University labs and small robot builders keep asking us for a ready-made rotary joint that they can order from the catalogue and bolt into a wrist, a neck or a small arm. They don't want a separate drive box, so I want one closed unit with supply and CAN going in at the back on one four-wire lead. The cables for the joints further out, a 5 mm bundle, have to run through the middle. Plan on 2,000 a year. We turn and mill from bar and build our own boards, but fine gear teeth are beyond our machines.

It should give 2.4 N m rated, enough to hold 2.4 kg on a 100 mm lever, and 4.8 N m for short peaks. Top speed is 59 rpm. It runs on 24 to 48 V with a 36 W motor. It must know its angle when switched on, even if someone turned the arm by hand while it was off. Keep it under 225 g and 70 mm long. It's for indoor use, IP30. People will grab the arm by the joint, so its rear end has to take a 250 N push from the side or from behind.

It must fit the links we already sell. They slide over a 40 mm h7 body. The fixed face takes six M2 screws on a 36 mm circle with places every 45 degrees; the other two places, opposite each other, are pocketed in the links and yours to use. Some links hold the body from the side instead, with eight radial M2.5 screws halfway between those places, 17.5 mm behind the fixed face, and they need 3 mm of thread. The moving link sits on a 31 mm h7 pilot that stands 7 mm out from the fixed face. It has eight M2 screws on a 27.5 mm circle, at 30 degree steps with every third place left out.

---

**How much motor fits in 40 mm**

The payload asks 2.4 kg x 9.81 x 0.1 m = 2.35 N m, so the rated torque covers it. Peak torque at top speed is 4.8 N m x 6.18 rad/s = 30 W at the output.

The side screws set the motor's diameter. They need 3 mm of full thread and half a millimetre for the tap's lead. A 30 mm stator leaves a 5 mm wall, so a flat-ended hole 4.2 mm deep keeps 0.8 mm over the stator's seat. A 32 mm stator would leave 0.5 mm at most. I take a bought frameless motor, 30 mm across with an 8 mm stack, rated 36 W and 0.024 N m per ampere.

**Getting from 0.07 to 4.8 N m**

At 3 A that motor gives 0.072 N m. Direct drive is out: the ratio must be at least 67 before losses.

Planet gears are the first option. The sun has to sit round a hollow shaft, so its pitch circle is about 12 mm, inside a ring gear of about 30 mm. One stage then gives 1 + 30/12 = 3.5, and three give 43. Four stages, with 4 mm of tooth and 2 mm of carrier each, take 24 mm. The strain wave set takes 12 mm, so planets would make the joint about 71.5 mm long, over the limit, and add play at every stage.

A strain wave set does it in one step round a large hole. Its flexspline has 200 teeth and stands still; the circular spline has 202 and turns, so the ratio is 202/2 = 101. We can't cut such teeth, so reducer and output bearing are bought as one matched unit.

With an estimated 70% efficiency, 0.024 x 101 x 0.7 = 1.7 N m per ampere. Rated torque needs 1.4 A and the peak 2.8 A. At 59 rpm the rotor turns at 5,960 rpm. That takes 624 rad/s x 0.024 = 15 V, plus 2.8 A x 2.08 ohm = 5.8 V in the winding: 21 V of the 24 available.

**Holding the link with one bearing**

Two ball bearings, each 4 mm wide, would take 8 mm of length. A crossed roller row takes tilt, thrust and side load in a raceway 2.6 mm high. With 46 rollers on a 29 mm circle, half of them facing each way, a 2.4 N m tilt puts about 4 x 2.4/(0.029 x 23) x 1.41 = 20 N on the worst one.

The motor's front bearing sits in a boss that reaches into the hollow of the flexspline, so most of its 4 mm costs no length.

**Cables beside a shaft at 6,000 rpm**

Cables lying straight in the motor shaft would chafe. A tube fixed to the rear cover would protect them, but one fixed to the output flange also carries the output's angle to the back, where the boards are. So the tube turns with the flange. It has a 6 mm bore, a 0.74 mm wall and 0.2 mm of air to the shaft. A ball bearing in the cover holds its rear end through a small hub.

The shaft is 42CrMo4 with a 7.9 mm bore. Its front end runs in a lip seal pressed into the flange, which stops the reducer's grease from running back round the tube to the boards. That land is 9.5 mm in diameter so that the reducer's cam, which has a flat in its bore, can slide over it.

**Knowing the angle at switch-on**

A sensor on the motor alone leaves at least 101 possible output positions. A sensor on the output alone must steer a motor with seven electrical cycles a turn; each cycle is then only 0.5 degrees of output, and gear wind-up spoils it. I fit both.

Each magnet ring stands 1.5 mm in front of its own board. The rings are 7.5 mm apart, which keeps their fields mostly separate; I estimate 4 electrical degrees of influence on the motor's sensor, to be calibrated out. A turn counter keeps whole turns from a small cell on its own rear socket.

**Drive, heat and wires**

The drive board lies at the back, with its six transistors facing the cover. A silicone pad, 0.8 mm thick in a 0.6 mm gap, passes their heat on. The motor's leads go through a slot in the bearing plate to a keyed plug between the boards. Peak torque at top speed draws about 30/0.7 + 16 = 59 W, or 2.5 A at 24 V. The usual small 1 A socket won't do, so supply and CAN use a 3.3 A type.

**A cover that has to take a hand's push**

The cover's wall is 1 mm, too thin for screws at the rim. Three M2 x 20 screws go in from the rear face, clear through both boards, into the bearing plate. At 0.1 N m each pulls about 250 N. At the rear edge, 21.5 mm behind the seam, a side push of 250 N tilts the cover with 5.4 N m; the seam starts to open at about 750 N x 20 mm / 2 = 7.5 N m. Friction can take some 30% off the screws' pull, though, and below 180 N each the seam opens. The plate's own three screws hold against the same 750 N, so they need 0.2 N m, which pulls 1,500 N. The joint's own torque never passes through the cover.

**Turning 2,000 a year**

Housing, cover, plate, flange, tube and both encoder hubs are 6061-T6. Together they weigh about 58 g; in steel they would add some 110 g and break the mass limit. At this volume they are turned from bar or tube. The seats that must agree are cut in one chucking, and holes and slots are then milled or drilled.

Aluminium grows more than the steel stator: 30 mm x 11e-6 x 80 K = 0.026 mm between 20 and 100 C. The stator is therefore bonded and cured at 60 C, which halves the pull on the bond.

**Assembly and service**

1. The stator is bonded in, then the rotor goes in from behind, followed by wave washer, bearing plate and motor encoder hub.
2. The reducer goes on from the front with two socket screws and eight ring screws, then cam and circlip.
3. Flange, seal and tube go in as one piece.
4. Encoder board, output hub, drive board, motor plug and cover close the rear.

With the cover off, one set screw frees the tube, and four screws let flange and tube lift out. The sensors need calibrating again each time the cover has been off.

**Check against the brief**

- **2.4 N m and 2.4 kg at 100 mm:** to be tested. The 1.4 A rests on the 70% estimate and puts 1.4 x 1.4 x 2.08 = 4 W into the winding all the time, so the heat decides.
- **4.8 N m:** to be tested. It rests on the 70% estimate, and 2.8 A is close to the motor plug's 3 A. Both links' screws need 0.2 N m. The moving link then slips at 8 x 500 N x 0.15 x 13.75 mm = 8.2 N m and the fixed one at 6 x 500 N x 0.15 x 18 mm = 8.1 N m. At 0.1 N m both would slip at about 4.1.
- **59 rpm on 24 to 48 V:** met by calculation at rated torque, which takes 15 + 1.4 x 2.08 = 18 V. At peak torque on 24 V it is to be tested: a winding at 100 C has about 30% more resistance, which leaves little over 1 V.
- **36 W motor:** met. Rated torque at top speed takes about 25 W.
- **Mass:** met. The drawn pieces come to about 200 g, which leaves 25 g of the 225 for leads, grease and the boards' components.
- **Length and body:** met, 59.5 mm of the 70 allowed, and 40 mm h7.
- **One unit on a four-wire lead:** met. The drive is inside, and the supply's 2.5 A peak is under the socket's 3.3 A.
- **5 mm bundle:** met, 6 mm all through.
- **Link patterns:** met, with M2 on 36 mm, eight M2.5 with 3 mm of thread 17.5 mm back, and eight M2 on 27.5 mm in a 31 mm h7 pilot 7 mm out. Two screw heads stand 2 mm proud in the links' pockets, and the fixed link's screws pass 13 mm before they reach thread.
- **Angle at switch-on:** met within one turn; whole turns need the cell, which sits outside the unit on a second, two-wire lead. Whether that lead is allowed has to be asked of the buyer.
- **IP30:** met. The largest openings into the housing are the 2 mm lamp holes, which keep out the 2.5 mm probe.
- **250 N:** from the side, not shown. The cover screws' least pull at 0.1 N m has to be measured, and the torque raised if it is under 180 N. From behind, the 1.4 mm floor with its windows is to be tested.
- **2,000 a year within our trade:** not shown, even with the gear bought; the machine hours have to be worked out. Beyond turning and milling, the shaft needs grinding, three pieces need anodising and the silicone pad is die-cut, so suppliers have to be found.

Weak spots: the seal's land isn't hardened and runs at 3 m/s, so its wear needs a test. Overlong side screws jam at the end of their thread before they clamp the link, so the manual has to give their length. There is no brake, so an arm drops when the supply is cut, and no end stop, so the controller has to keep the output within the turns set for the cables that run through, and needs the cell to know them after switch-on. The drop stays open: buyers have to be asked whether they need a brake, and the catalogue and the manual must warn of it and say that an arm whose fall could hurt someone has to be balanced by a weight or spring, or fenced off.

design.py (build123d, millimetres) builds the pieces and their assembly, and ends with product, the parts list, where each made piece names the folder of its shop programs. Its other words: bodies: what moves as one, the first standing still; joins: how the copies of a body hold; joints: a tree, each at 0 in the pose drawn; flexible: thin and springy; couples: gears, screws, belts and cables; cables: drawn only; order: each copy with the way it comes from, and how far; show: about six seconds of the product at work; stands: false if it is held, hung or bolted down; mounted: what a wall, door or bench holds; part_of: the larger machine; yearly: how many are made in a year; spec: the ratings, loads, sizes and flows of such a product; drives: what moves each axis; tools: tool points with their payload; unit: two parts of one bought reducer or screw. Part 1 of 2:

FILE: design.py
"""Hollow robot joint, 40 mm: strain wave reducer 101:1, frameless motor, two encoders and servo drive in one housing."""

import math

from build123d import *


# Heights above the end of the rear boss
REAR_Z = 2.5  # rear face
SEAM_Z = 24.0  # cover to housing
RIM_Z = 39.5  # housing to flexspline rim
RING_Z = 41.2  # flexspline rim to outer ring
FACE_Z = 52.5  # fixed mounting face
FLANGE_Z = 56.5  # inner ring to flange
LENGTH = 59.5  # output face

# Main sizes and fits
BODY_D = 40.0  # h7
PILOT_D = 31.0  # h7
BORE_D = 6.0  # clear way for the cables of later joints
RATIO = 101
OUTPUT_TURN = -6.0
EDGE, FINE_EDGE = 0.2, 0.1  # broken edges
LEAD_IN = 0.3  # chamfer on spigots, seats and shaft ends
SLIP = 0.03  # play of a spigot, off its diameter
REGISTER = 0.015  # play of a pilot that centres the gear or an encoder, off its diameter
BOND = 0.04  # play of a bonded seat, off its diameter
BEARING_BOND = 0.02  # play of a bonded outer ring; a press fit in aluminium would let go when warm
BEARING_SLIDE = 0.015  # play of a ring that floats along the axis
PITCH = {1.6: 0.35, 2: 0.4, 2.5: 0.45}  # ISO metric coarse
TAP_LEAD = 1.5  # pitches that a bottoming tap goes past the full thread
M2_CLEAR = 2.2
MOUTH = 0.15  # chamfer of small holes
DRILL_POINT = 140

# Output face: 8 x M2 on 27.5, every third of twelve places a notch with a flange screw
OUTPUT_CIRCLE = 27.5
NOTCH_ANGLES = [0, 90, 180, 270]
OUTPUT_ANGLES = [a for a in range(0, 360, 30) if a not in NOTCH_ANGLES]
OUTPUT_HOLE_D = 2.5
OUTPUT_THREAD_L = 3.5
FLANGE_T = LENGTH - FLANGE_Z
NOTCH_W = 4.0
NOTCH_R = 14.0  # centre of its round end
NOTCH_DEPTH = 1.8
NOTCH_CORNER = 0.8
FLANGE_SCREW_D, FLANGE_SCREW_L = 1.6, 4.0  # ISO 7046
FLANGE_SCREW_HOLE_D = 1.8
COUNTERSINK_D = 3.0
FLANGE_SPIGOT_D, FLANGE_SPIGOT_L = 24.0, 1.2
FLANGE_HUB_D, FLANGE_HUB_L = 17.0, 3.1

# Fixed face: 8 x M2 on 36, two of them taken by socket screws; ring screws between them
MOUNT_CIRCLE = 36.0
MOUNT_ANGLES = list(range(0, 360, 45))
SOCKET_SCREW_ANGLES = [90, 270]
SOCKET_SCREW_L = 16.0
MOUNT_HOLE_D = 2.3
MOUNT_THREAD_L = 5.2
RING_SCREW_CIRCLE = 35.0
RING_SCREW_ANGLES = [a + 22.5 for a in MOUNT_ANGLES]
RING_SCREW_L = 14.0
RING_SCREW_THREAD_L = 3.3  # the screw takes 2.8 of it, 3.15 at its longest
RING_SEAT_D, RING_SEAT_DEPTH = 4.2, 1.8
PAN_HEAD_D, PAN_HEAD_H = 3.5, 1.3  # JIS B 1111 M2

# Side: 8 x M2.5, blind, tapped last. The ring screws' holes run out in them, but those screws stop 0.45 short.
# Each strips at 2.4 kN; a class 8.8 screw at 0.7 N m pulls 1.5 kN
SIDE_THREAD_D, SIDE_THREAD_L = 2.5, 3.0
SIDE_THREAD_Z = FACE_Z - 17.5

# Reducer: hat flexspline with 200 teeth of module 0.1, circular spline with 202 in the inner ring
FLEX_BORE_D, FLEX_WALL, FLEX_TEETH_D = 19.5, 0.15, 20.1
FLEX_RIM_BORE_D = 30.0  # centres the rim on the housing's pilot
FLEX_SPIGOT_D, FLEX_SPIGOT_L = 31.8, 1.5  # centres the outer ring on the rim
DIAPHRAGM_Z = 41.6
SPLINE_BORE_D = 20.2
MESH_Z, MESH_W = 47.5, 4.0
WAVE = 0.2  # long radius of the oval less its short radius
FLEX_RACE_T, FLEX_BALL_D, FLEX_BALLS = 0.6, 1.5, 19
FLEX_BEARING_T = 2.5
CAM_R = FLEX_BORE_D / 2 - FLEX_BEARING_T
CAM_HUB_D = 11.4

# Crossed roller bearing and its seal
ROLLER_D, ROLLER_L, ROLLERS = 1.8, 1.7, 46
ROLLER_CIRCLE, ROLLER_Z = 29.0, 45.5
RING_GAP = 0.4  # radial, between the rings
CAGE_T, CAGE_W = 0.2, 3.2
NECK_D = ROLLER_CIRCLE - RING_GAP
INNER_RING_Z, INNER_HEAD_Z, INNER_RELIEF_D = 43.0, 51.1, 25.0
SEAL_D, SEAL_Z, SEAL_W, SEAL_GRIP = 31.6, 48.9, 1.4, 0.4

# Frameless motor, 12 slots and 14 poles
STATOR_D, STATOR_BORE_D = 30.0, 17.0
STACK_Z, STACK_L = 27.0, 8.0
SLOTS, POLES = 12, 14
STATOR_YOKE_T, TOOTH_W, SHOE_T, SLOT_MOUTH = 1.6, 2.0, 0.7, 1.0
COIL_R, COIL_L, COIL_T, END_TURN = 9.6, 3.4, 1.2, 2.2
LEAD_RING_T = 0.5
THERMISTOR_D, THERMISTOR_L, THERMISTOR_R = 1.8, 4.0, 12.0  # potted in a slot, against two coils
AIR_GAP, MAGNET_T, MAGNET_ARC = 0.3, 1.5, 22.0
YOKE_D = STATOR_BORE_D - 2 * (AIR_GAP + MAGNET_T)
YOKE_BORE_D, YOKE_KEY_L = 11.0, 4.0

# Ball bearings: bore, outside, width
SHAFT_BEARING = (10.0, 15.0, 4.0)  # 6700
TUBE_BEARING = (8.0, 12.0, 3.5)  # MR128
FRONT_BEARING_Z, REAR_BEARING_Z, TUBE_BEARING_Z = 39.0, 22.0, 0.8
WASHER_D, WASHER_BORE_D, WASHER_T = 14.6, 12.6, 0.2
WASHER_ROOM, WASHER_PRELOAD = 0.8, 0.4  # fitted height and squeeze: 10 N

# Motor housing, z = 0 at its front face
HOUSING_L = RIM_Z - SEAM_Z
COVER_SPIGOT_D, COVER_SPIGOT_L = 37.4, 2.5
HOUSING_END = -HOUSING_L - COVER_SPIGOT_L
KEY_CIRCLE, KEY_ANGLE = 36.8, 170  # a dowel, part in the spigot and part in the cover, clocks the cover
KEY_D, KEY_L = 1.5, 5.0  # ISO 2338; housing and cover keep 0.8 of wall outside it
KEY_SEAT_D = KEY_D + BOND
RIM_PILOT_L = 1.7
FRONT_BOSS_D, FRONT_LIP_D, FRONT_LIP_T = 17.6, 13.6, 1.0
COIL_ROOM_D, COIL_ROOM_END = 28.4, -1.0
SIDE_FLOOR_T = 0.8  # the side holes end flat, so far outside the stator's seat
SIDE_HOLE_L = (BODY_D - STATOR_D) / 2 - SIDE_FLOOR_T
SIDE_TAP_L = SIDE_THREAD_L + 0.5  # their bottoming tap has a lead of one pitch
STATOR_STOP = STACK_Z + STACK_L - RIM_Z
FRONT_STOP = FRONT_BEARING_Z + SHAFT_BEARING[2] - RIM_Z

# Three long screws in the rear face draw the cover onto the housing's shoulder, at 0.1 N m. They pass clear through both boards
POST_CIRCLE, POST_ANGLES = 25.0, [66, 186, 306]
COVER_SCREW_L, COVER_SCREW_WAY_D = 20.0, 2.8

# Four columns of their own carry the boards, between the sockets and beside the bridge
COLUMN_CIRCLE, COLUMN_ANGLES = 32.0, [43, 138, 226, 283]

# Bearing plate, z = 0 at its rear face
PLATE_D, PLATE_T = 37.0, 2.0
PLATE_Z = RIM_Z + HOUSING_END - PLATE_T
PLATE_WEB_T, PLATE_BOSS_D, PLATE_LIP_D = 4.0, 18.0, 12.2
PLATE_SCREW_CIRCLE, PLATE_SCREW_ANGLES, PLATE_THREAD_L = 33.6, [80, 200, 320], 4.4
SHORT_SCREW_L = 6.0
DOWEL_D, DOWEL_L, DOWEL_ANGLE, DOWEL_DEPTH = 2.0, 5.0, 110, 3.5  # ISO 2338
DOWEL_DRILL_D, DOWEL_HOLE_D, REAMER_ROOM = 1.8, DOWEL_D + SLIP, 0.6
PLATE_SLOT_R, PLATE_SLOT_W, PLATE_SLOT_ARC = 12.4, 3.0, 76
PLATE_SLOT_ANGLES = [(a + 60) % 360 for a in POST_ANGLES]
COLUMN_D, COLUMN_L = 3.8, 4.0  # the encoder board sits on these bosses
GUARD_D, GUARD_BORE_D, GUARD_L, GUARD_FLOOR = 21.6, 20.0, 2.5, 0.5  # a wall between the motor's leads and its encoder hub

# Rear cover, z = 0 at its rear face
COVER_L = SEAM_Z - REAR_Z
COVER_CHAMFER = 0.5
COVER_BORE_D, COVER_LIP_L, COVER_RAMP_L = 38.0, 3.0, 0.6
KEYWAY_D = KEY_D + 2 * BOND
BOSS_D, BOSS_HOLE_D = 16.0, 11.0
FLOOR_T, FLOOR_D = 1.4, 36.2
POST_D, POST_TOP = 5.0, 2.4
COVER_SEAT_D, COVER_SEAT_DEPTH = 3.8, 0.8
LAMP_HOLE_D = 2.0
LAMPS = [(9.2, 317), (10.0, 215)]  # radius, angle

# Rear sockets, 1.0 mm pitch: pins: radius, angle, direction of the pin row
# The four pins of supply and CAN are a Samtec Micro Mate T1M, which bears 3.3 A; the others are X1002H, as JST SH, 1 A
SOCKETS = {2: (14.3, 244, 335), 3: (15.5, 207, 300), 4: (14.5, 161, 156)}
SOCKET_PITCH, SOCKET_H = 1.0, 4.25
SOCKET_W, POWER_SOCKET_W = 2.9, 3.15
WINDOW_W, WINDOW_MORE, WINDOW_CORNER = 5.2, 4.0, 1.5  # a window is so much longer than its pins' count

# Boards
BOARD_D, BOARD_T, BOARD_HOLE_D = 36.5, 1.0, 9.4
STANDOFF_L, STANDOFF_AF, STANDOFF_STUD, STANDOFF_THREAD_L = 8.0, 3.0, 5.0, 6.0
ENCODER_BOARD_Z = PLATE_Z - COLUMN_L - BOARD_T
DRIVE_BOARD_Z = ENCODER_BOARD_Z - STANDOFF_L - BOARD_T
STACKER_AT = (-1.2, -13.0)  # stacking connector, 2 x 4 at 1.27 mm
STACKER_PITCH, STACKER_SOCKET_H, STACKER_PIN = 1.27, 4.4, 0.4
STACKER_HEADER_H, STACKER_PIN_L = 2.5, 4.0
# Motor connector, Molex Pico-Lock, 5 at 1.5 mm: depth, width, height. Its mouth faces outward, between the boards
PHASE_MOUTH_X, PHASE_PITCH = 13.2, 1.5
PHASE_SOCKET, PHASE_PLUG, PHASE_PLUG_OUT = (6.1, 11.25, 2.0), (5.8, 9.2, 1.4), 1.0
PHASE_PLUG_Z = DRIVE_BOARD_Z + BOARD_T + PHASE_SOCKET[2] / 2
LEAD_D, SENSOR_LEAD_D = 1.0, 0.7  # AWG 24 and 30
LEAD_BEND_R, LEAD_FLAT_X = 3.2, 14.5  # the leads loop outward, round a flat of the encoder board
FET_COLUMNS, FET_ROWS = (10.2, 14.3), (-4.4, 0.0, 4.4)  # low side, high side; one row a phase
FET_H = 1.0
PAD_SIZE, PAD_CORNER = (8.0, 12.5, 0.8), 1.5
PAD_AT = (sum(FET_COLUMNS) / 2, FET_ROWS[1])

# Encoder rings: outside, bore. They lie in separate planes, each over its own board
#   Motor: 14 axial poles, as the rotor has, Br 0.65 T. Its sensor under the rim gets 49 mT both ways; the output ring adds 3.3 mT,
#          4 electrical degrees. The turn counter under the track sees poles 3.8 wide, of 110 mT
#   Output: diametral, Br 1.2 T. Its sensor gets 31 mT radial and 23 mT tangential; the motor ring adds 0.02 mT, 0.05 degrees
MOTOR_RING, MOTOR_RING_Z, MOTOR_SENSOR_R = (19.0, 15.0), 17.0, 9.8
OUTPUT_RING, OUTPUT_RING_Z, OUTPUT_SENSOR_R = (12.0, 9.0), 8.0, 7.1
MAGNET_RING_T = 1.5

# Shaft seal between output flange and motor shaft: bore, outside, width
SHAFT_SEAL = (9.5, 14.3, 2.4)  # 3/8 x 9/16 x 3/32 in: its land keeps 0.8 of wall, and the cam still slides over it
SHAFT_SEAL_Z = FLANGE_Z - FLANGE_HUB_L
SHAFT_SEAL_STOP = SHAFT_SEAL[2] - FLANGE_HUB_L
SHAFT_SEAL_GRIP, SHAFT_SEAL_PRESS = 0.3, 0.1

# Motor shaft, z = 0 at its rear end
SHAFT_Z, SHAFT_END_Z = 17.2, 55.9
SHAFT_L = SHAFT_END_Z - SHAFT_Z
SHAFT_D, SHAFT_BORE_D = SHAFT_BEARING[0], 7.9
JOURNAL_D = SHAFT_D + 0.005  # k5
CAM_SEAT_D = SHAFT_D - SLIP
NUT_PITCH, NUT_THREAD_L = 0.5, 4.0  # M10 x 0.5
RELIEF_D, GROOVE_W = 9.3, 1.1
UNDERCUT_D, UNDERCUT_W = 9.6, 0.6  # run-out for the grinding wheel
COLLAR_D, COLLAR_L = 12.5, 1.2
CLIP_GROOVE_D, CLIP_T = 9.6, 1.0  # DIN 471, 10 x 1
FLAT_DEPTH = 0.3  # under the rotor
CAM_FLAT_X = SHAFT_SEAL[0] / 2 + SLIP  # the flat in the cam's bore clears the seal's land
REAR_SHOULDER = REAR_BEARING_Z + SHAFT_BEARING[2] - SHAFT_Z
COLLAR_AT = STACK_Z + STACK_L - SHAFT_Z
FRONT_SHOULDER = FRONT_BEARING_Z - SHAFT_Z
FRONT_JOURNAL_END = FRONT_SHOULDER + SHAFT_BEARING[2]
CLIP_GROOVE_END = MESH_Z + MESH_W + GROOVE_W - SHAFT_Z
SEAL_LAND_AT = CLIP_GROOVE_END + 0.7
# Grooves: diameter, from, width. Flats: distance from the axis, from, to
SHAFT_GROOVES = [(RELIEF_D, NUT_THREAD_L, GROOVE_W), (UNDERCUT_D, REAR_SHOULDER - UNDERCUT_W, UNDERCUT_W),
                 (YOKE_BORE_D - 2 * EDGE, COLLAR_AT - UNDERCUT_W, UNDERCUT_W), (UNDERCUT_D, FRONT_SHOULDER, UNDERCUT_W),
                 (CLIP_GROOVE_D, CLIP_GROOVE_END - GROOVE_W, GROOVE_W)]
SHAFT_FLATS = [(YOKE_BORE_D / 2 - FLAT_DEPTH, REAR_SHOULDER, STACK_Z + YOKE_KEY_L + 0.5 - SHAFT_Z),
               (CAM_FLAT_X, MESH_Z - 0.5 - SHAFT_Z, SEAL_LAND_AT)]

# Motor encoder hub, z = 0 at the ring's face; it is also the rear bearing's lock nut
HUB_WEB_TOP, HUB_NOSE_D = 2.5, 11.4
HUB_L = REAR_BEARING_Z - MOTOR_RING_Z
SPANNER_CIRCLE, SPANNER_HOLE_D, SPANNER_DEPTH, SPANNER_ANGLES = 12.5, 1.2, 1.6, [90, 270]

# Cable tube and output encoder hub, z = 0 at their rear ends
# The tube's head seats on its face in the flange, which aims it. One set screw frees the hub, and flange and tube then lift out.
# That screw carries only the rear bearing's drag: it is set to 0.03 N m, 75 N, which the tube's wall bears inside the close hub
SLEEVE_Z, TUBE_END_Z = 0.5, 58.0
TUBE_Z = OUTPUT_RING_Z + MAGNET_RING_T  # the tube sits in the hub's boss only, so that the hub's neck keeps its full wall
TUBE_L = TUBE_END_Z - TUBE_Z
TUBE_D, TUBE_SEAT_D, TUBE_HEAD_T = 7.5, 12.0, 1.6
TUBE_HEAD_D, TUBE_HEAD_AT = TUBE_SEAT_D - BEARING_BOND, TUBE_L - TUBE_HEAD_T
SLEEVE_D, SLEEVE_JOURNAL_L = 8.6, 4.4
SLEEVE_BOSS_D, SLEEVE_BOSS_L = 13.4, 4.0
SLEEVE_SEAT_AT, SLEEVE_RING_AT = TUBE_Z - SLEEVE_Z, OUTPUT_RING_Z - SLEEVE_Z
SLEEVE_L = SLEEVE_RING_AT + MAGNET_RING_T + SLEEVE_BOSS_L
SLEEVE_PILOT_L = 0.4  # centres the brittle ring; behind it the neck leaves a gap for soft glue, which gives when the hub grows warm
SLEEVE_PILOT_AT = SLEEVE_L - SLEEVE_BOSS_L - SLEEVE_PILOT_L
SET_SCREW_L, SET_SCREW_Z = 3.0, OUTPUT_RING_Z + MAGNET_RING_T + SLEEVE_BOSS_L / 2
TUBE_FLAT_X, TUBE_FLAT_L = 3.6, 2.5

# Turned sections: the outside and the inside, each from the rear forward, as (diameter, z) or (diameter, z, chamfer)
HOUSING = (
    [(COVER_SPIGOT_D - SLIP, HOUSING_END, LEAD_IN), (COVER_SPIGOT_D - SLIP, -HOUSING_L), (BODY_D, -HOUSING_L, FINE_EDGE), (BODY_D, 0, EDGE),
     (FLEX_RIM_BORE_D - REGISTER, 0), (FLEX_RIM_BORE_D - REGISTER, RIM_PILOT_L, LEAD_IN), (FRONT_BOSS_D, RIM_PILOT_L),
     (FRONT_BOSS_D, FRONT_STOP + FRONT_LIP_T, LEAD_IN)],
    [(STATOR_D, HOUSING_END, LEAD_IN), (STATOR_D, STATOR_STOP), (COIL_ROOM_D, STATOR_STOP), (COIL_ROOM_D, COIL_ROOM_END),
     (SHAFT_BEARING[1] + BEARING_BOND, COIL_ROOM_END, LEAD_IN), (SHAFT_BEARING[1] + BEARING_BOND, FRONT_STOP), (FRONT_LIP_D, FRONT_STOP),
     (FRONT_LIP_D, FRONT_STOP + FRONT_LIP_T, EDGE)])
COVER = (
    [(BOSS_D, -REAR_Z, LEAD_IN), (BOSS_D, 0), (BODY_D, 0, COVER_CHAMFER), (BODY_D, COVER_L, FINE_EDGE)],
    [(BOSS_HOLE_D, -REAR_Z, COVER_CHAMFER), (BOSS_HOLE_D, TUBE_BEARING_Z - REAR_Z), (TUBE_BEARING[1] + BEARING_BOND, TUBE_BEARING_Z - REAR_Z),
     (TUBE_BEARING[1] + BEARING_BOND, FLOOR_T, LEAD_IN), (FLOOR_D, FLOOR_T), (FLOOR_D, POST_TOP), (COVER_BORE_D, POST_TOP),
     (COVER_BORE_D, COVER_L - COVER_LIP_L - COVER_RAMP_L), (COVER_SPIGOT_D, COVER_L - COVER_LIP_L), (COVER_SPIGOT_D, COVER_L, LEAD_IN)])
PLATE_L = REAR_BEARING_Z + SHAFT_BEARING[2] - PLATE_Z
PLATE_LIP_T = REAR_BEARING_Z - WASHER_ROOM - PLATE_Z
PLATE = (
    [(GUARD_D, -GUARD_L), (GUARD_D, 0), (PLATE_D, 0), (PLATE_D, PLATE_T, EDGE), (STATOR_D - SLIP, PLATE_T), (STATOR_D - SLIP, PLATE_WEB_T, LEAD_IN),
     (PLATE_BOSS_D, PLATE_WEB_T), (PLATE_BOSS_D, PLATE_L, LEAD_IN)],
    [(GUARD_BORE_D, -GUARD_L, EDGE), (GUARD_BORE_D, GUARD_FLOOR), (PLATE_LIP_D, GUARD_FLOOR, LEAD_IN), (PLATE_LIP_D, PLATE_LIP_T),
     (SHAFT_BEARING[1] + BEARING_SLIDE, PLATE_LIP_T), (SHAFT_BEARING[1] + BEARING_SLIDE, PLATE_L, LEAD_IN)])
FLANGE = (
    [(FLANGE_HUB_D, -FLANGE_HUB_L, LEAD_IN), (FLANGE_HUB_D, -FLANGE_SPIGOT_L), (FLANGE_SPIGOT_D - SLIP, -FLANGE_SPIGOT_L, LEAD_IN),
     (FLANGE_SPIGOT_D - SLIP, 0), (PILOT_D, 0, MOUTH), (PILOT_D, FLANGE_T, LEAD_IN)],
    [(SHAFT_SEAL[1], -FLANGE_HUB_L, LEAD_IN), (SHAFT_SEAL[1], SHAFT_SEAL_STOP), (TUBE_SEAT_D, SHAFT_SEAL_STOP, LEAD_IN),
     (TUBE_SEAT_D, TUBE_END_Z - FLANGE_Z), (BORE_D, TUBE_END_Z - FLANGE_Z), (BORE_D, FLANGE_T, LEAD_IN)])
SHAFT = (
    [(SHAFT_D, 0, LEAD_IN), (SHAFT_D, NUT_THREAD_L), (JOURNAL_D, NUT_THREAD_L), (JOURNAL_D, REAR_SHOULDER), (YOKE_BORE_D - BOND, REAR_SHOULDER),
     (YOKE_BORE_D - BOND, COLLAR_AT), (COLLAR_D, COLLAR_AT, EDGE), (COLLAR_D, COLLAR_AT + COLLAR_L, EDGE), (YOKE_BORE_D, COLLAR_AT + COLLAR_L),
     (YOKE_BORE_D, FRONT_SHOULDER), (JOURNAL_D, FRONT_SHOULDER), (JOURNAL_D, FRONT_JOURNAL_END), (CAM_SEAT_D, FRONT_JOURNAL_END),
     (CAM_SEAT_D, SEAL_LAND_AT - EDGE), (SHAFT_SEAL[0], SEAL_LAND_AT), (SHAFT_SEAL[0], SHAFT_L - 2 * LEAD_IN), (SHAFT_SEAL[0] - 2 * EDGE, SHAFT_L)],
    [(SHAFT_BORE_D, 0, EDGE), (SHAFT_BORE_D, SHAFT_L, FINE_EDGE)])
MOTOR_HUB = (
    [(MOTOR_RING[1] - BOND, 0, LEAD_IN), (MOTOR_RING[1] - BOND, MAGNET_RING_T), (MOTOR_RING[0], MAGNET_RING_T, EDGE),
     (MOTOR_RING[0], HUB_WEB_TOP, EDGE), (HUB_NOSE_D, HUB_WEB_TOP), (HUB_NOSE_D, HUB_L, MOUTH)],
    [(SHAFT_D, 0, MOUTH), (SHAFT_D, HUB_L, MOUTH)])
OUTPUT_HUB = (
    [(TUBE_BEARING[0] - BEARING_SLIDE, 0, LEAD_IN), (TUBE_BEARING[0] - BEARING_SLIDE, SLEEVE_JOURNAL_L), (SLEEVE_D, SLEEVE_JOURNAL_L),
     (SLEEVE_D, SLEEVE_PILOT_AT - EDGE), (OUTPUT_RING[1] - BOND, SLEEVE_PILOT_AT), (OUTPUT_RING[1] - BOND, SLEEVE_L - SLEEVE_BOSS_L),
     (SLEEVE_BOSS_D, SLEEVE_L - SLEEVE_BOSS_L, EDGE), (SLEEVE_BOSS_D, SLEEVE_L, EDGE)],
    [(BORE_D, 0, MOUTH), (BORE_D, SLEEVE_SEAT_AT), (TUBE_D, SLEEVE_SEAT_AT), (TUBE_D, SLEEVE_L, LEAD_IN)])
TUBE = (
    [(TUBE_D - REGISTER, 0, EDGE), (TUBE_D - REGISTER, TUBE_HEAD_AT), (TUBE_HEAD_D, TUBE_HEAD_AT), (TUBE_HEAD_D, TUBE_L, LEAD_IN)],
    [(BORE_D, 0, MOUTH), (BORE_D, TUBE_L, FINE_EDGE)])

ON_FLOOR = (Align.CENTER, Align.CENTER, Align.MIN)
HANGING = (Align.CENTER, Align.CENTER, Align.MAX)


def polar(radius, angle):
    return radius * math.cos(math.radians(angle)), radius * math.sin(math.radians(angle))


def ring_of(circle, angles, z=0.0):
    """Places on a bolt circle, each with its x pointing outward."""
    return [Rot(0, 0, a) * Pos(circle / 2, 0, z) for a in angles]


def chamfered(outside, inside):
    """The two sides of a turned section as plain (diameter, z) corners."""
    loop = outside + inside[::-1]

    def corners(k):
        d, z, *chamfer = loop[k]
        if not chamfer:
            return [(d, z)]
        ways = [Vector((loop[n][0] - d) / 2, loop[n][1] - z).normalized() * chamfer[0] for n in (k - 1, (k + 1) % len(loop))]
        return [(d + 2 * way.X, z + way.Y) for way in ways]

    return ([p for k in range(len(outside)) for p in corners(k)], [p for k in range(len(outside), len(loop)) for p in corners(k)][::-1])


def half_section(outside, inside):
    """The sketch that is revolved about z."""
    outer, inner = chamfered(outside, inside)
    with BuildSketch(Plane.XZ) as sketch:
        Polygon(*[(d / 2, z) for d, z in outer + inner[::-1]], align=None)
    return sketch.sketch


def plain_ring(d, bore, width, edge=None):
    broken = (edge,) if edge else ()
    return half_section([(d, 0, *broken), (d, width, *broken)], [(bore, 0, *broken), (bore, width, *broken)])


def point_of(d):
    return d / 2 / math.tan(math.radians(DRILL_POINT / 2))


def tapped_for(d, thread_l):
    """Depth of the tap's tip under a blind thread."""
    return thread_l + TAP_LEAD * PITCH[d]


def drilled_for(d, thread_l):
    """Depth of the core hole under a blind thread."""
    return tapped_for(d, thread_l) + 1.5 * PITCH[d] + 0.01


def blind_hole(d, length, core, depth, flat=False):
    """A tapped or reamed hole with its chamfer and the drilled hole under it, from z = 0 down."""
    with BuildPart() as hole:
        revolve(half_section([(core, -depth), (core, -length), (d, -length), (d, -MOUTH), (d + 2 * MOUTH, 0)],
                             [(0, -depth if flat else -depth - point_of(core)), (0, 0)]), Axis.Z)
    return hole.part


def tapped_hole(d, thread_l):
    return blind_hole(d, tapped_for(d, thread_l), d - PITCH[d], drilled_for(d, thread_l))


def cross_recess(span, depth):
    """A Phillips recess, from z = 0 down."""
    with BuildPart() as recess:
        for plane in (Plane.XZ, Plane.YZ):
            with BuildSketch(plane):
                Polygon((-span / 2, 0), (-span / 6, -depth), (span / 6, -depth), (span / 2, 0), align=None)
            extrude(amount=span / 9, both=True)
        Cone(span / 8, span / 3.6, depth, align=HANGING)
    return recess.part


def raceway():
    """The square way of the crossed rollers, about z = 0."""
    with BuildSketch(Plane.XZ) as sketch:
        with Locations((ROLLER_CIRCLE / 2, 0)):
            Rectangle(ROLLER_D + 0.01, ROLLER_D + 0.01, rotation=45)
    return sketch.sketch


def socket_place(pins, z=0.0):
    radius, angle, row = SOCKETS[pins]
    return Pos(*polar(radius, angle), z) * Rot(0, 0, row)


# Made pieces

def make_motor_housing():
    with BuildPart() as housing:
        revolve(half_section(*HOUSING), Axis.Z)
        with Locations(*ring_of(MOUNT_CIRCLE, MOUNT_ANGLES)):
            add(tapped_hole(2, MOUNT_THREAD_L), mode=Mode.SUBTRACT)
        with Locations(*ring_of(RING_SCREW_CIRCLE, RING_SCREW_ANGLES)):
            add(tapped_hole(2, RING_SCREW_THREAD_L), mode=Mode.SUBTRACT)
        with Locations(*[place * Rot(0, 90, 0) for place in ring_of(BODY_D, RING_SCREW_ANGLES, SIDE_THREAD_Z - RIM_Z)]):
            add(blind_hole(SIDE_THREAD_D, SIDE_TAP_L, SIDE_THREAD_D - PITCH[SIDE_THREAD_D], SIDE_HOLE_L, flat=True), mode=Mode.SUBTRACT)
        with Locations(*[place * Rot(180, 0, 0) for place in ring_of(PLATE_SCREW_CIRCLE, PLATE_SCREW_ANGLES, HOUSING_END)]):
            add(tapped_hole(2, PLATE_THREAD_L), mode=Mode.SUBTRACT)
        with Locations(ring_of(PLATE_SCREW_CIRCLE, [DOWEL_ANGLE], HOUSING_END)[0] * Rot(180, 0, 0)):
            add(blind_hole(DOWEL_HOLE_D, DOWEL_DEPTH, DOWEL_DRILL_D, DOWEL_DEPTH + REAMER_ROOM), mode=Mode.SUBTRACT)
        with Locations(*ring_of(KEY_CIRCLE, [KEY_ANGLE], HOUSING_END)):
            Cylinder(KEY_SEAT_D / 2, KEY_L, align=ON_FLOOR, mode=Mode.SUBTRACT)
    return housing.part


def make_rear_cover():
    with BuildPart() as cover:
        revolve(half_section(*COVER), Axis.Z)
        with Locations(*ring_of(POST_CIRCLE, POST_ANGLES)):
            Cylinder(POST_D / 2, POST_TOP, align=ON_FLOOR)
        with Locations(*[place * Rot(180, 0, 0) for place in ring_of(POST_CIRCLE, POST_ANGLES)]):
            CounterBoreHole(M2_CLEAR / 2, COVER_SEAT_D / 2, COVER_SEAT_DEPTH, POST_TOP)
        for pins in SOCKETS:
            with BuildSketch() as window:
                with Locations(socket_place(pins)):
                    RectangleRounded(pins * SOCKET_PITCH + WINDOW_MORE, WINDOW_W, WINDOW_CORNER)
            extrude(amount=POST_TOP, mode=Mode.SUBTRACT)
            extrude(offset(window.sketch, EDGE, mode=Mode.PRIVATE), amount=EDGE, taper=45, mode=Mode.SUBTRACT)  # the wires pass this edge
        with BuildSketch():
            with Locations(*[polar(*lamp) for lamp in LAMPS]):
                Circle(LAMP_HOLE_D / 2)
        extrude(amount=FLOOR_T, mode=Mode.SUBTRACT)
        with Locations(*ring_of(KEY_CIRCLE, [KEY_ANGLE], COVER_L)):
            Cylinder(KEYWAY_D / 2, COVER_LIP_L, align=HANGING, mode=Mode.SUBTRACT)
    return cover.part


def make_bearing_plate():
    with BuildPart() as plate:
        revolve(half_section(*PLATE), Axis.Z)
        with Locations(*ring_of(COLUMN_CIRCLE, COLUMN_ANGLES)):
            Cylinder(COLUMN_D / 2, COLUMN_L, align=HANGING)
        with Locations(*[place * Rot(180, 0, 0) for place in ring_of(COLUMN_CIRCLE, COLUMN_ANGLES, -COLUMN_L)]):
            CounterSinkHole(1, 1 + MOUTH, COLUMN_L + PLATE_T, 90)
        with BuildSketch():
            for angle in PLATE_SLOT_ANGLES:  # between the spokes; the motor's plug and leads pass through one
                SlotArc(Edge.make_circle(PLATE_SLOT_R, start_angle=angle - PLATE_SLOT_ARC / 2, end_angle=angle + PLATE_SLOT_ARC / 2), PLATE_SLOT_W)
        extrude(amount=PLATE_WEB_T, mode=Mode.SUBTRACT)
        for circle, angles, d in ((PLATE_SCREW_CIRCLE, PLATE_SCREW_ANGLES, M2_CLEAR), (POST_CIRCLE, POST_ANGLES, 2),
                                  (PLATE_SCREW_CIRCLE, [DOWEL_ANGLE], DOWEL_HOLE_D)):
            with Locations(*[place * Rot(180, 0, 0) for place in ring_of(circle, angles)]):
                CounterSinkHole(d / 2, d / 2 + MOUTH, PLATE_WEB_T, 90)
    return plate.part


def make_output_flange():
    floor = FLANGE_T - NOTCH_DEPTH
    with BuildPart() as flange:
        outside, inside = FLANGE
        revolve(half_section(outside[:-1] + [(PILOT_D, floor)], [(0, -FLANGE_HUB_L), (0, floor)]), Axis.Z)
        with BuildSketch(Plane.XY.offset(floor)) as face:
            Circle(PILOT_D / 2)
            with Locations(*ring_of(2 * NOTCH_R + NOTCH_W, NOTCH_ANGLES)):
                SlotCenterToCenter(NOTCH_W, NOTCH_W, mode=Mode.SUBTRACT)
            fillet([v for v in face.vertices() if math.hypot(v.X, v.Y) > PILOT_D / 2 - 0.01], NOTCH_CORNER)
        extrude(amount=NOTCH_DEPTH)
        chamfer(flange.faces().sort_by(Axis.Z)[-1].edges(), LEAD_IN)
        revolve(half_section(chamfered(outside, inside)[1], [(0, -FLANGE_HUB_L), (0, FLANGE_T)]), Axis.Z, mode=Mode.SUBTRACT)
        with Locations(*ring_of(OUTPUT_CIRCLE, OUTPUT_ANGLES, FLANGE_T)):
            CounterSinkHole(OUTPUT_HOLE_D / 2, OUTPUT_HOLE_D / 2 + MOUTH, FLANGE_T, 90)
        with Locations(*ring_of(OUTPUT_CIRCLE, NOTCH_ANGLES, floor)):
            CounterSinkHole(FLANGE_SCREW_HOLE_D / 2, COUNTERSINK_D / 2, floor, 90)
    return flange.part


def make_motor_shaft():
    with BuildPart() as shaft:
        revolve(half_section(*SHAFT), Axis.Z)
        for d, start, width in SHAFT_GROOVES:
            with BuildSketch(Plane.XY.offset(start)):
                Circle(COLLAR_D / 2)
                Circle(d / 2, mode=Mode.SUBTRACT)
            extrude(amount=width, mode=Mode.SUBTRACT)
        for x, start, end in SHAFT_FLATS:  # the rotor and the cam drive through these
            with Locations((x, 0, start)):
                Box(1, SHAFT_D, end - start, align=(Align.MIN, Align.CENTER, Align.MIN), mode=Mode.SUBTRACT)
    return shaft.part


def make_motor_hub():
    with BuildPart() as hub:
        revolve(half_section(*MOTOR_HUB), Axis.Z)
        with Locations(*ring_of(SPANNER_CIRCLE, SPANNER_ANGLES)):
            Cylinder(SPANNER_HOLE_D / 2, SPANNER_DEPTH, align=ON_FLOOR, mode=Mode.SUBTRACT)
    return hub.part


def make_output_hub():
    with BuildPart() as hub:
        revolve(half_section(*OUTPUT_HUB), Axis.Z)
        with Locations(Pos(SLEEVE_BOSS_D / 2, 0, SET_SCREW_Z - SLEEVE_Z) * Rot(0, 90, 0)):
            CounterSinkHole(1, 1 + MOUTH, SLEEVE_BOSS_D / 2, 90)
    return hub.part


def make_cable_tube():
    with BuildPart() as tube:
        revolve(half_section(*TUBE), Axis.Z)
        with Locations((TUBE_FLAT_X, 0, SET_SCREW_Z - TUBE_Z)):
            Box(1, TUBE_D, TUBE_FLAT_L, align=(Align.MIN, Align.CENTER, Align.CENTER), mode=Mode.SUBTRACT)
    return tube.part


def board_outline():
    with BuildSketch() as sketch:
        Circle(BOARD_D / 2)
        Circle(BOARD_HOLE_D / 2, mode=Mode.SUBTRACT)
        with Locations(*ring_of(POST_CIRCLE, POST_ANGLES)):
            Circle(COVER_SCREW_WAY_D / 2, mode=Mode.SUBTRACT)
        with Locations(*ring_of(COLUMN_CIRCLE, COLUMN_ANGLES)):
            Circle(M2_CLEAR / 2, mode=Mode.SUBTRACT)
    return sketch.sketch


def make_drive_board():
    with BuildPart() as board:
        extrude(board_outline(), amount=BOARD_T)
    return board.part


def make_encoder_board():
    with BuildPart() as board:
        extrude(board_outline(), amount=BOARD_T)
        split(bisect_by=Plane.YZ.offset(LEAD_FLAT_X), keep=Keep.BOTTOM)
    return board.part


def make_thermal_pad():
    with BuildPart() as pad:
        with BuildSketch():
            RectangleRounded(*PAD_SIZE[:2], PAD_CORNER)
        extrude(amount=PAD_SIZE[2])
    return pad.part


# Reducer and output bearing: one matched unit. Its teeth and loading plug are left undrawn, and the flexspline is drawn round

def make_outer_ring():
    height, seal_floor, foot, bore = FACE_Z - RING_Z, SEAL_Z - RING_Z, INNER_RING_Z - RING_Z, ROLLER_CIRCLE + RING_GAP
    with BuildPart() as ring:
        revolve(half_section([(BODY_D, 0, EDGE), (BODY_D, height, EDGE)],
                             [(FLEX_SPIGOT_D, 0, EDGE), (FLEX_SPIGOT_D, foot), (bore, foot, LEAD_IN), (bore, seal_floor), (SEAL_D, seal_floor),
                              (SEAL_D, height, EDGE)]), Axis.Z)
        revolve(Pos(0, 0, ROLLER_Z - RING_Z) * raceway(), Axis.Z, mode=Mode.SUBTRACT)
        with Locations(*ring_of(MOUNT_CIRCLE, MOUNT_ANGLES, height)):
            CounterSinkHole(MOUNT_HOLE_D / 2, MOUNT_HOLE_D / 2 + LEAD_IN, height, 90)
        with Locations(*ring_of(RING_SCREW_CIRCLE, RING_SCREW_ANGLES, height)):
            CounterBoreHole(M2_CLEAR / 2, RING_SEAT_D / 2, RING_SEAT_DEPTH, height)
    return ring.part


def make_inner_ring():
    """With the circular spline in its bore; z = 0 at the flange."""
    foot, head, mesh = INNER_RING_Z - FLANGE_Z, INNER_HEAD_Z - FLANGE_Z, MESH_Z - FLANGE_Z
    with BuildPart() as ring:
        revolve(half_section([(NECK_D, foot, LEAD_IN), (NECK_D, head), (PILOT_D, head, EDGE), (PILOT_D, 0, MOUTH)],
                             [(INNER_RELIEF_D, foot, LEAD_IN), (INNER_RELIEF_D, mesh), (SPLINE_BORE_D, mesh, LEAD_IN), (SPLINE_BORE_D, mesh + MESH_W, LEAD_IN),
                              (FLANGE_SPIGOT_D, mesh + MESH_W), (FLANGE_SPIGOT_D, 0, LEAD_IN)]), Axis.Z)
        revolve(Pos(0, 0, ROLLER_Z - FLANGE_Z) * raceway(), Axis.Z, mode=Mode.SUBTRACT)
        with Locations(*ring_of(OUTPUT_CIRCLE, OUTPUT_ANGLES)):
            add(tapped_hole(2, OUTPUT_THREAD_L), mode=Mode.SUBTRACT)
        with Locations(*ring_of(OUTPUT_CIRCLE, NOTCH_ANGLES)):
            add(tapped_hole(FLANGE_SCREW_D, OUTPUT_THREAD_L), mode=Mode.SUBTRACT)
    return ring.part


def make_crossed_rollers():
    """In their cage, leaning in and out by turns."""
    places = ring_of(ROLLER_CIRCLE, [k * 360 / ROLLERS for k in range(ROLLERS)])
    with BuildPart() as rollers:
        Cylinder((ROLLER_CIRCLE + CAGE_T) / 2, CAGE_W)
        Hole((ROLLER_CIRCLE - CAGE_T) / 2)
        with Locations(*[place * Rot(0, 45 if k % 2 else -45, 0) for k, place in enumerate(places)]):
            Cylinder(ROLLER_D / 2, ROLLER_L)
    return rollers.part


def make_output_seal():
    lip = NECK_D - SEAL_GRIP
    with BuildPart() as seal:
        revolve(half_section([(SEAL_D, 0, EDGE), (SEAL_D, SEAL_W)],
                             [(lip + 2.2, 0), (lip + 2.2, 0.7), (lip + 1.4, 0.7), (lip + 0.4, 0.2), (lip, 0.5), (lip + 1.2, SEAL_W)]), Axis.Z)
    return seal.part


def make_flexspline():
    rim, disc, mesh = RING_Z - RIM_Z, DIAPHRAGM_Z - RIM_Z, MESH_Z - RIM_Z
    cup, spigot = FLEX_BORE_D + 2 * FLEX_WALL, FLEX_SPIGOT_D - REGISTER
    with BuildPart() as spline:
        revolve(half_section([(BODY_D, 0, EDGE), (BODY_D, rim, EDGE), (spigot, rim), (spigot, rim + FLEX_SPIGOT_L, LEAD_IN),
                              (FLEX_RIM_BORE_D, rim + FLEX_SPIGOT_L), (FLEX_RIM_BORE_D, disc + FLEX_WALL), (cup, disc + FLEX_WALL, LEAD_IN),
                              (cup, mesh - LEAD_IN), (FLEX_TEETH_D, mesh), (FLEX_TEETH_D, mesh + MESH_W)],
                             [(FLEX_RIM_BORE_D, 0, EDGE), (FLEX_RIM_BORE_D, disc), (FLEX_BORE_D, disc, LEAD_IN), (FLEX_BORE_D, mesh + MESH_W)]), Axis.Z)
        with Locations(*ring_of(MOUNT_CIRCLE, MOUNT_ANGLES)):
            Hole(MOUNT_HOLE_D / 2)
        with Locations(*ring_of(RING_SCREW_CIRCLE, RING_SCREW_ANGLES)):
            Hole(M2_CLEAR / 2)
    return spline.part


def make_wave_cam():
    """z = 0 at the rear of the oval; the hub reaches back to the front bearing."""
    hub_l = MESH_Z - FRONT_BEARING_Z - SHAFT_BEARING[2]
    with BuildPart() as cam:
        with BuildSketch():
            Ellipse(CAM_R, CAM_R - WAVE)
            Circle(SHAFT_D / 2, mode=Mode.SUBTRACT)
            with Locations((SHAFT_FLATS[1][0] + SLIP / 2, 0)):
                Rectangle(1, SHAFT_D / 2, align=(Align.MIN, Align.CENTER))
        extrude(amount=MESH_W)
        revolve(half_section([(CAM_HUB_D, -hub_l), (CAM_HUB_D, 0)], [(SHAFT_D, -hub_l, LEAD_IN), (SHAFT_D, 0)]), Axis.Z)
    return cam.part


def make_flexible_bearing():
    """Both races, balls and cage, bent oval by the cam."""
    middle = CAM_R + FLEX_BEARING_T / 2
    with BuildPart() as bearing:
        for inner, wall, z, width in ((CAM_R, FLEX_RACE_T, 0, MESH_W), (CAM_R + FLEX_BEARING_T - FLEX_RACE_T, FLEX_RACE_T, 0, MESH_W),
                                      (middle - 0.3, 0.6, MESH_W / 2 - 1.2, 0.7)):
            with BuildSketch(Plane.XY.offset(z)):
                Ellipse(inner + wall, inner + wall - WAVE)
                Ellipse(inner, inner - WAVE, mode=Mode.SUBTRACT)
            extrude(amount=width)
        angles = [(k + 0.25) * 360 / FLEX_BALLS for k in range(FLEX_BALLS)]
        with Locations(*[Pos(polar(middle, a)[0], polar(middle - WAVE, a)[1], MESH_W / 2) * Rot(0, 0, a + 90) for a in angles]):
            Sphere(FLEX_BALL_D / 2)
    return bearing.part


# Frameless motor

def make_stator():
    with BuildPart() as stator:
        with BuildSketch():
            Circle(STATOR_BORE_D / 2 + SHOE_T)
            with PolarLocations(STATOR_BORE_D / 2, SLOTS, 180 / SLOTS):
                Rectangle(4 * SHOE_T, SLOT_MOUTH, mode=Mode.SUBTRACT)
            with PolarLocations(STATOR_BORE_D / 2, SLOTS):
                Rectangle((STATOR_D - STATOR_BORE_D - STATOR_YOKE_T) / 2, TOOTH_W, align=(Align.MIN, Align.CENTER))
            Circle(STATOR_BORE_D / 2, mode=Mode.SUBTRACT)
        extrude(amount=STACK_L)
        revolve(half_section([(STATOR_D - BOND, 0, LEAD_IN), (STATOR_D - BOND, STACK_L, LEAD_IN)],
                             [(STATOR_D - 2 * STATOR_YOKE_T, 0), (STATOR_D - 2 * STATOR_YOKE_T, STACK_L)]), Axis.Z)
    return stator.part


def make_winding():
    """A coil on each tooth, and the ring behind them that joins the phases and the thermistor to their leads."""
    with BuildPart() as winding:
        for k in range(SLOTS):
            way = polar(1, k * 360 / SLOTS)
            with BuildSketch(Plane((*polar(COIL_R, k * 360 / SLOTS), STACK_L / 2), x_dir=(-way[1], way[0], 0), z_dir=(*way, 0))):
                RectangleRounded(TOOTH_W + 2 * COIL_T, STACK_L + 2 * END_TURN, COIL_T + LEAD_IN)
                Rectangle(TOOTH_W, STACK_L, mode=Mode.SUBTRACT)
            extrude(amount=COIL_L)
        with BuildSketch(Plane.XY.offset(-END_TURN - LEAD_RING_T)):
            Circle(COIL_R + COIL_L - EDGE)
            Circle(COIL_R + COIL_L / 2, mode=Mode.SUBTRACT)
        extrude(amount=LEAD_RING_T + EDGE)
    return winding.part


def make_thermistor():
    with BuildPart() as bead:
        Cylinder(THERMISTOR_D / 2, THERMISTOR_L, align=ON_FLOOR)
        fillet(bead.edges().sort_by(Axis.Z)[-1], THERMISTOR_D / 3)
    return bead.part


def make_rotor():
    with BuildPart() as yoke:
        revolve(half_section([(YOKE_D, 0), (YOKE_D, STACK_L)], [(YOKE_BORE_D, 0), (YOKE_BORE_D, STACK_L, LEAD_IN)]), Axis.Z)
        with Locations((SHAFT_FLATS[0][0] + BOND / 2, 0, 0)):
            Box(2 * FLAT_DEPTH, YOKE_KEY_L, YOKE_KEY_L, align=(Align.MIN, Align.CENTER, Align.MIN))
    return yoke.part


def make_rotor_magnet():
    with BuildPart() as magnet:
        revolve(plain_ring(YOKE_D + 2 * MAGNET_T, YOKE_D, STACK_L), Axis.Z, MAGNET_ARC)
    return magnet.part


# Other bought parts

def ball_track(size):
    """Radius of the balls' circle, a ball's radius, and a ring's thickness."""
    bore, d, _ = size
    return (bore + d) / 4, 0.13 * (d - bore), 0.15 * (d - bore)


def make_bearing_inner(size):
    bore, _, width = size
    circle, ball, wall = ball_track(size)
    with BuildPart() as ring:
        revolve(plain_ring(bore + 2 * wall, bore, width, MOUTH), Axis.Z)
        with Locations((0, 0, width / 2)):
            Torus(circle, ball + 0.005, mode=Mode.SUBTRACT)
    return ring.part


def make_bearing_outer(size):
    """With its balls, and its two seals, which lie below its faces."""
    bore, d, width = size
    circle, ball, wall = ball_track(size)
    land, lip = d - 2 * wall, bore + 2 * wall + 0.04
    seal = [(land, EDGE), (lip, EDGE), (lip, 2 * EDGE), (land, 2 * EDGE)]
    with BuildPart() as ring:
        revolve(half_section([(d, 0, MOUTH), (d, width, MOUTH)], [(land, 0), *seal, *[(x, width - z) for x, z in seal[::-1]], (land, width)]), Axis.Z)
        with Locations(*[place * Rot(0, 0, 90) for place in ring_of(2 * circle, range(0, 360, 30), width / 2)]):
            Sphere(ball)
    return ring.part


def make_wave_washer():
    """Three waves, drawn at its free height."""
    rise = (WASHER_ROOM + WASHER_PRELOAD - WASHER_T) / 2
    waves = [Edge.make_spline([Vector(*polar(d / 2, a), rise * math.cos(math.radians(3 * a))) for a in range(0, 360, 10)], periodic=True)
             for d in (WASHER_BORE_D, WASHER_D)]
    with BuildPart() as washer:
        add(Solid.extrude(Face.make_surface_from_curves(*waves), (0, 0, WASHER_T)))
    return washer.part


def make_circlip():
    with BuildPart() as clip:
        with BuildSketch():
            with Locations((0, -0.4)):
                Circle(CLIP_GROOVE_D / 2 + 1.4)
            with Locations((-1.9, 6.3), (1.9, 6.3)):
                RectangleRounded(3, 3.6, 1.2)
                Circle(0.75, mode=Mode.SUBTRACT)
            Circle(CLIP_GROOVE_D / 2, mode=Mode.SUBTRACT)
            Rectangle(1, SHAFT_D, align=(Align.CENTER, Align.MIN), mode=Mode.SUBTRACT)
        extrude(amount=CLIP_T)
    return clip.part

def make_shaft_seal():
    """Its lip points back, at the grease."""
    bore, d, width = SHAFT_SEAL
    lip, rim = bore - SHAFT_SEAL_GRIP, d + SHAFT_SEAL_PRESS
    with BuildPart() as seal:
        revolve(half_section([(rim, 0), (rim, width, LEAD_IN)],
                             [(d - 1.4, 0), (d - 1.4, width - 0.9), (lip + 1.8, width - 0.9), (lip + 0.8, 0.4), (lip, 0.8), (lip + 1.2, width)]), Axis.Z)
    return seal.part


def make_encoder_ring(size):
    with BuildPart() as ring:
        revolve(plain_ring(*size, MAGNET_RING_T, MOUTH), Axis.Z)
    return ring.part


def make_dowel(d, length):
    with BuildPart() as dowel:
        Cylinder(d / 2, length, align=ON_FLOOR)
        chamfer(dowel.edges().filter_by(GeomType.CIRCLE), EDGE)
    return dowel.part


def make_pan_screw(length):
    with BuildPart() as screw:
        revolve(half_section([(2, -length, EDGE), (2, 0), (PAN_HEAD_D, 0), (PAN_HEAD_D, PAN_HEAD_H)], [(0, -length), (0, PAN_HEAD_H)]), Axis.Z)
        fillet(screw.edges().filter_by(GeomType.CIRCLE).sort_by(Axis.Z)[-1], PAN_HEAD_H / 2)
        with Locations((0, 0, PAN_HEAD_H)):
            add(cross_recess(2.2, 1.0), mode=Mode.SUBTRACT)
    return screw.part


def make_flange_screw():
    d, cone = FLANGE_SCREW_D, (COUNTERSINK_D - FLANGE_SCREW_D) / 2
    with BuildPart() as screw:
        revolve(half_section([(d, -FLANGE_SCREW_L, EDGE), (d, -cone), (COUNTERSINK_D - EDGE, -EDGE / 2), (COUNTERSINK_D - EDGE, 0)],
                             [(0, -FLANGE_SCREW_L), (0, 0)]), Axis.Z)
        add(cross_recess(1.7, 0.8), mode=Mode.SUBTRACT)
    return screw.part


def make_socket_screw():
    with BuildPart() as screw:
        revolve(half_section([(2, -SOCKET_SCREW_L, EDGE), (2, 0), (3.8, 0), (3.8, 2, EDGE)], [(0, -SOCKET_SCREW_L), (0, 2)]), Axis.Z)
        with BuildSketch(Plane.XY.offset(2)):
            RegularPolygon(1.5 / 2, 6, major_radius=False)
        extrude(amount=-1.1, mode=Mode.SUBTRACT)
    return screw.part


def make_set_screw():
    with BuildPart() as screw:
        revolve(half_section([(2, -SET_SCREW_L, EDGE), (2, 0)], [(0, -SET_SCREW_L), (0, 0)]), Axis.Z)
        with BuildSketch():
            RegularPolygon(0.9 / 2, 6, major_radius=False)
        extrude(amount=-1.2, mode=Mode.SUBTRACT)
    return screw.part


def make_standoff():
    """z = 0 at its shoulder; the stud points down."""
    with BuildPart() as standoff:
        with BuildSketch():
            RegularPolygon(STANDOFF_AF / 2, 6, major_radius=False, rotation=30)
        extrude(amount=STANDOFF_L)
        revolve(half_section([(2, -STANDOFF_STUD, EDGE), (2, 0)], [(0, -STANDOFF_STUD), (0, 0)]), Axis.Z)
        with Locations((0, 0, STANDOFF_L)):
            Hole(1, STANDOFF_THREAD_L)
    return standoff.part


def make_rear_socket(pins, width=SOCKET_W):
    """z = 0 on the board; it opens downward."""
    length = (pins + 2) * SOCKET_PITCH
    with BuildPart() as socket:
        Box(length, width, SOCKET_H, align=HANGING)
        with BuildSketch(Plane.XY.offset(-SOCKET_H)):
            Rectangle(length - 1.4, width - 0.8)
            with Locations((0, -0.5)):  # keyways
                Rectangle(length - 0.7, 0.7)
            with Locations((0, 0.4)):
                with GridLocations(SOCKET_PITCH, 1, pins, 1):
                    Rectangle(0.2, 0.6, mode=Mode.SUBTRACT)
        extrude(amount=SOCKET_H - 1.2, mode=Mode.SUBTRACT)
    return socket.part


def make_stacking_socket():
    with BuildPart() as socket:
        Box(4 * STACKER_PITCH + 0.4, 3, STACKER_SOCKET_H, align=ON_FLOOR)
        with BuildSketch(Plane.XY.offset(STACKER_SOCKET_H)):
            with GridLocations(STACKER_PITCH, STACKER_PITCH, 4, 2):
                Rectangle(STACKER_PIN + SLIP, STACKER_PIN + SLIP)
        extrude(amount=-STACKER_PIN_L, mode=Mode.SUBTRACT)
    return socket.part


def make_stacking_header():
    """z = 0 on the board; its pins point down."""
    with BuildPart() as header:
        Box(4 * STACKER_PITCH, 3.4, STACKER_HEADER_H, align=HANGING)
        with GridLocations(STACKER_PITCH, STACKER_PITCH, 4, 2):
            Box(STACKER_PIN, STACKER_PIN, STACKER_HEADER_H + STACKER_PIN_L, align=HANGING)
    return header.part


def plug_outline(play):
    """The motor's plug across its way in, with the rib that keys it."""
    with BuildSketch(Plane.YZ) as sketch:
        Rectangle(PHASE_PLUG[1] + play, PHASE_PLUG[2] + play)
        with Locations((PHASE_PLUG[1] / 2, 0.3)):
            Rectangle(0.8 + play, 0.5 + play)
    return sketch.sketch


def make_phase_socket():
    """The origin is the middle of its mouth."""
    with BuildPart() as socket:
        Box(*PHASE_SOCKET, align=(Align.MAX, Align.CENTER, Align.CENTER))
        extrude(plug_outline(-SLIP), amount=PHASE_PLUG_OUT - PHASE_PLUG[0], mode=Mode.SUBTRACT)
    return socket.part


def make_phase_plug():
    """The origin is the middle of the face that the leads leave."""
    with BuildPart() as plug:
        extrude(plug_outline(0), amount=-PHASE_PLUG[0])
        with Locations(Plane.YZ):
            with GridLocations(PHASE_PITCH, 1, 5, 1):
                Hole(LEAD_D / 2 + 0.05, 1.5)
    return plug.part


if __name__ == "__main__":
    up = lambda z: Location((0, 0, z))
    output = Rot(0, 0, OUTPUT_TURN)
    from_behind = Rot(180, 0, 0)
    magnet, standoff = make_rotor_magnet(), make_standoff()
    shaft_inner, shaft_outer = make_bearing_inner(SHAFT_BEARING), make_bearing_outer(SHAFT_BEARING)
    ring_screw, short_screw, cover_screw = make_pan_screw(RING_SCREW_L), make_pan_screw(SHORT_SCREW_L), make_pan_screw(COVER_SCREW_L)
    flange_screw, socket_screw = make_flange_screw(), make_socket_screw()
    assembly = Compound(children=[
        up(RIM_Z) * make_motor_housing(),  # Motor housing-1
        up(REAR_Z) * make_rear_cover(),  # Rear cover-1
        up(PLATE_Z) * make_bearing_plate(),  # Bearing plate-1
        output * up(FLANGE_Z) * make_output_flange(),  # Output flange-1
        output * up(TUBE_Z) * make_cable_tube(),  # Cable tube-1
        output * up(SLEEVE_Z) * make_output_hub(),  # Output hub-1
        up(SHAFT_Z) * make_motor_shaft(),  # Motor shaft-1
        up(MOTOR_RING_Z) * make_motor_hub(),  # Motor hub-1
        up(DRIVE_BOARD_Z) * make_drive_board(),  # Drive board-1
        up(ENCODER_BOARD_Z) * make_encoder_board(),  # Encoder board-1
        Location((*PAD_AT, REAR_Z + FLOOR_T)) * make_thermal_pad(),  # Thermal pad-1
        up(RING_Z) * make_outer_ring(),  # Outer ring-1
        output * up(FLANGE_Z) * make_inner_ring(),  # Circular spline-1
        up(ROLLER_Z) * make_crossed_rollers(),  # Crossed rollers-1
        up(SEAL_Z) * make_output_seal(),  # Output seal-1
        up(RIM_Z) * make_flexspline(),  # Flexspline-1
        up(MESH_Z) * make_wave_cam(),  # Wave cam-1
        up(MESH_Z) * make_flexible_bearing(),  # Flexible bearing-1
        up(MESH_Z + MESH_W) * make_circlip(),  # Circlip-1
        up(SHAFT_SEAL_Z) * make_shaft_seal(),  # Shaft seal-1
        up(STACK_Z) * make_stator(),  # Stator-1
        up(STACK_Z) * make_winding(),  # Winding-1
        ring_of(2 * THERMISTOR_R, [180 / SLOTS], STACK_Z - END_TURN + EDGE)[0] * make_thermistor(),  # Winding thermistor-1
        up(STACK_Z) * make_rotor(),  # Rotor-1
        *[Rot(0, 0, k * 360 / POLES) * up(STACK_Z) * magnet for k in range(POLES)],  # Rotor magnet
        *[up(z) * shaft_inner for z in (FRONT_BEARING_Z, REAR_BEARING_Z)],  # Shaft bearing inner
        *[up(z) * shaft_outer for z in (FRONT_BEARING_Z, REAR_BEARING_Z)],  # Shaft bearing outer
        up(TUBE_BEARING_Z) * make_bearing_inner(TUBE_BEARING),  # Tube bearing inner-1
        up(TUBE_BEARING_Z) * make_bearing_outer(TUBE_BEARING),  # Tube bearing outer-1
        up(REAR_BEARING_Z - (WASHER_ROOM + WASHER_T) / 2) * make_wave_washer(),  # Wave washer-1
        up(MOTOR_RING_Z) * make_encoder_ring(MOTOR_RING),  # Motor encoder ring-1
        up(OUTPUT_RING_Z) * make_encoder_ring(OUTPUT_RING),  # Output encoder ring-1
        ring_of(PLATE_SCREW_CIRCLE, [DOWEL_ANGLE], RIM_Z + HOUSING_END + DOWEL_DEPTH - DOWEL_L)[0] * make_dowel(DOWEL_D, DOWEL_L),  # Dowel-1
        ring_of(KEY_CIRCLE, [KEY_ANGLE], RIM_Z + HOUSING_END)[0] * make_dowel(KEY_D, KEY_L),  # Cover dowel-1
        output * Location((TUBE_FLAT_X + SET_SCREW_L, 0, SET_SCREW_Z), (0, 90, 0)) * make_set_screw(),  # Set screw-1
        *[place * ring_screw for place in ring_of(RING_SCREW_CIRCLE, RING_SCREW_ANGLES, FACE_Z - RING_SEAT_DEPTH)],  # Ring screw
        *[place * socket_screw for place in ring_of(MOUNT_CIRCLE, SOCKET_SCREW_ANGLES, FACE_Z)],  # Socket screw
        *[output * place * flange_screw for place in ring_of(OUTPUT_CIRCLE, NOTCH_ANGLES, LENGTH - NOTCH_DEPTH)],  # Flange screw
        *[place * from_behind * short_screw for place in ring_of(PLATE_SCREW_CIRCLE, PLATE_SCREW_ANGLES, PLATE_Z)],  # Short screw
        *[place * from_behind * short_screw for place in ring_of(COLUMN_CIRCLE, COLUMN_ANGLES, DRIVE_BOARD_Z)],  # Short screw
        *[place * from_behind * cover_screw for place in ring_of(POST_CIRCLE, POST_ANGLES, REAR_Z + COVER_SEAT_DEPTH)],  # Cover screw
        *[place * from_behind * standoff for place in ring_of(COLUMN_CIRCLE, COLUMN_ANGLES, ENCODER_BOARD_Z)],  # Standoff
        socket_place(4, DRIVE_BOARD_Z) * make_rear_socket(4, POWER_SOCKET_W),  # Power socket-1
        socket_place(3, DRIVE_BOARD_Z) * make_rear_socket(3),  # Programming socket-1
        socket_place(2, DRIVE_BOARD_Z) * make_rear_socket(2),  # Battery socket-1
        Location((*STACKER_AT, DRIVE_BOARD_Z + BOARD_T)) * make_stacking_socket(),  # Stacking socket-1
        Location((*STACKER_AT, ENCODER_BOARD_Z)) * make_stacking_header(),  # Stacking header-1
        Location((PHASE_MOUTH_X, 0, PHASE_PLUG_Z)) * make_phase_socket(),  # Phase socket-1
        Location((PHASE_MOUTH_X + PHASE_PLUG_OUT, 0, PHASE_PLUG_Z)) * make_phase_plug(),  # Phase plug-1
    ])
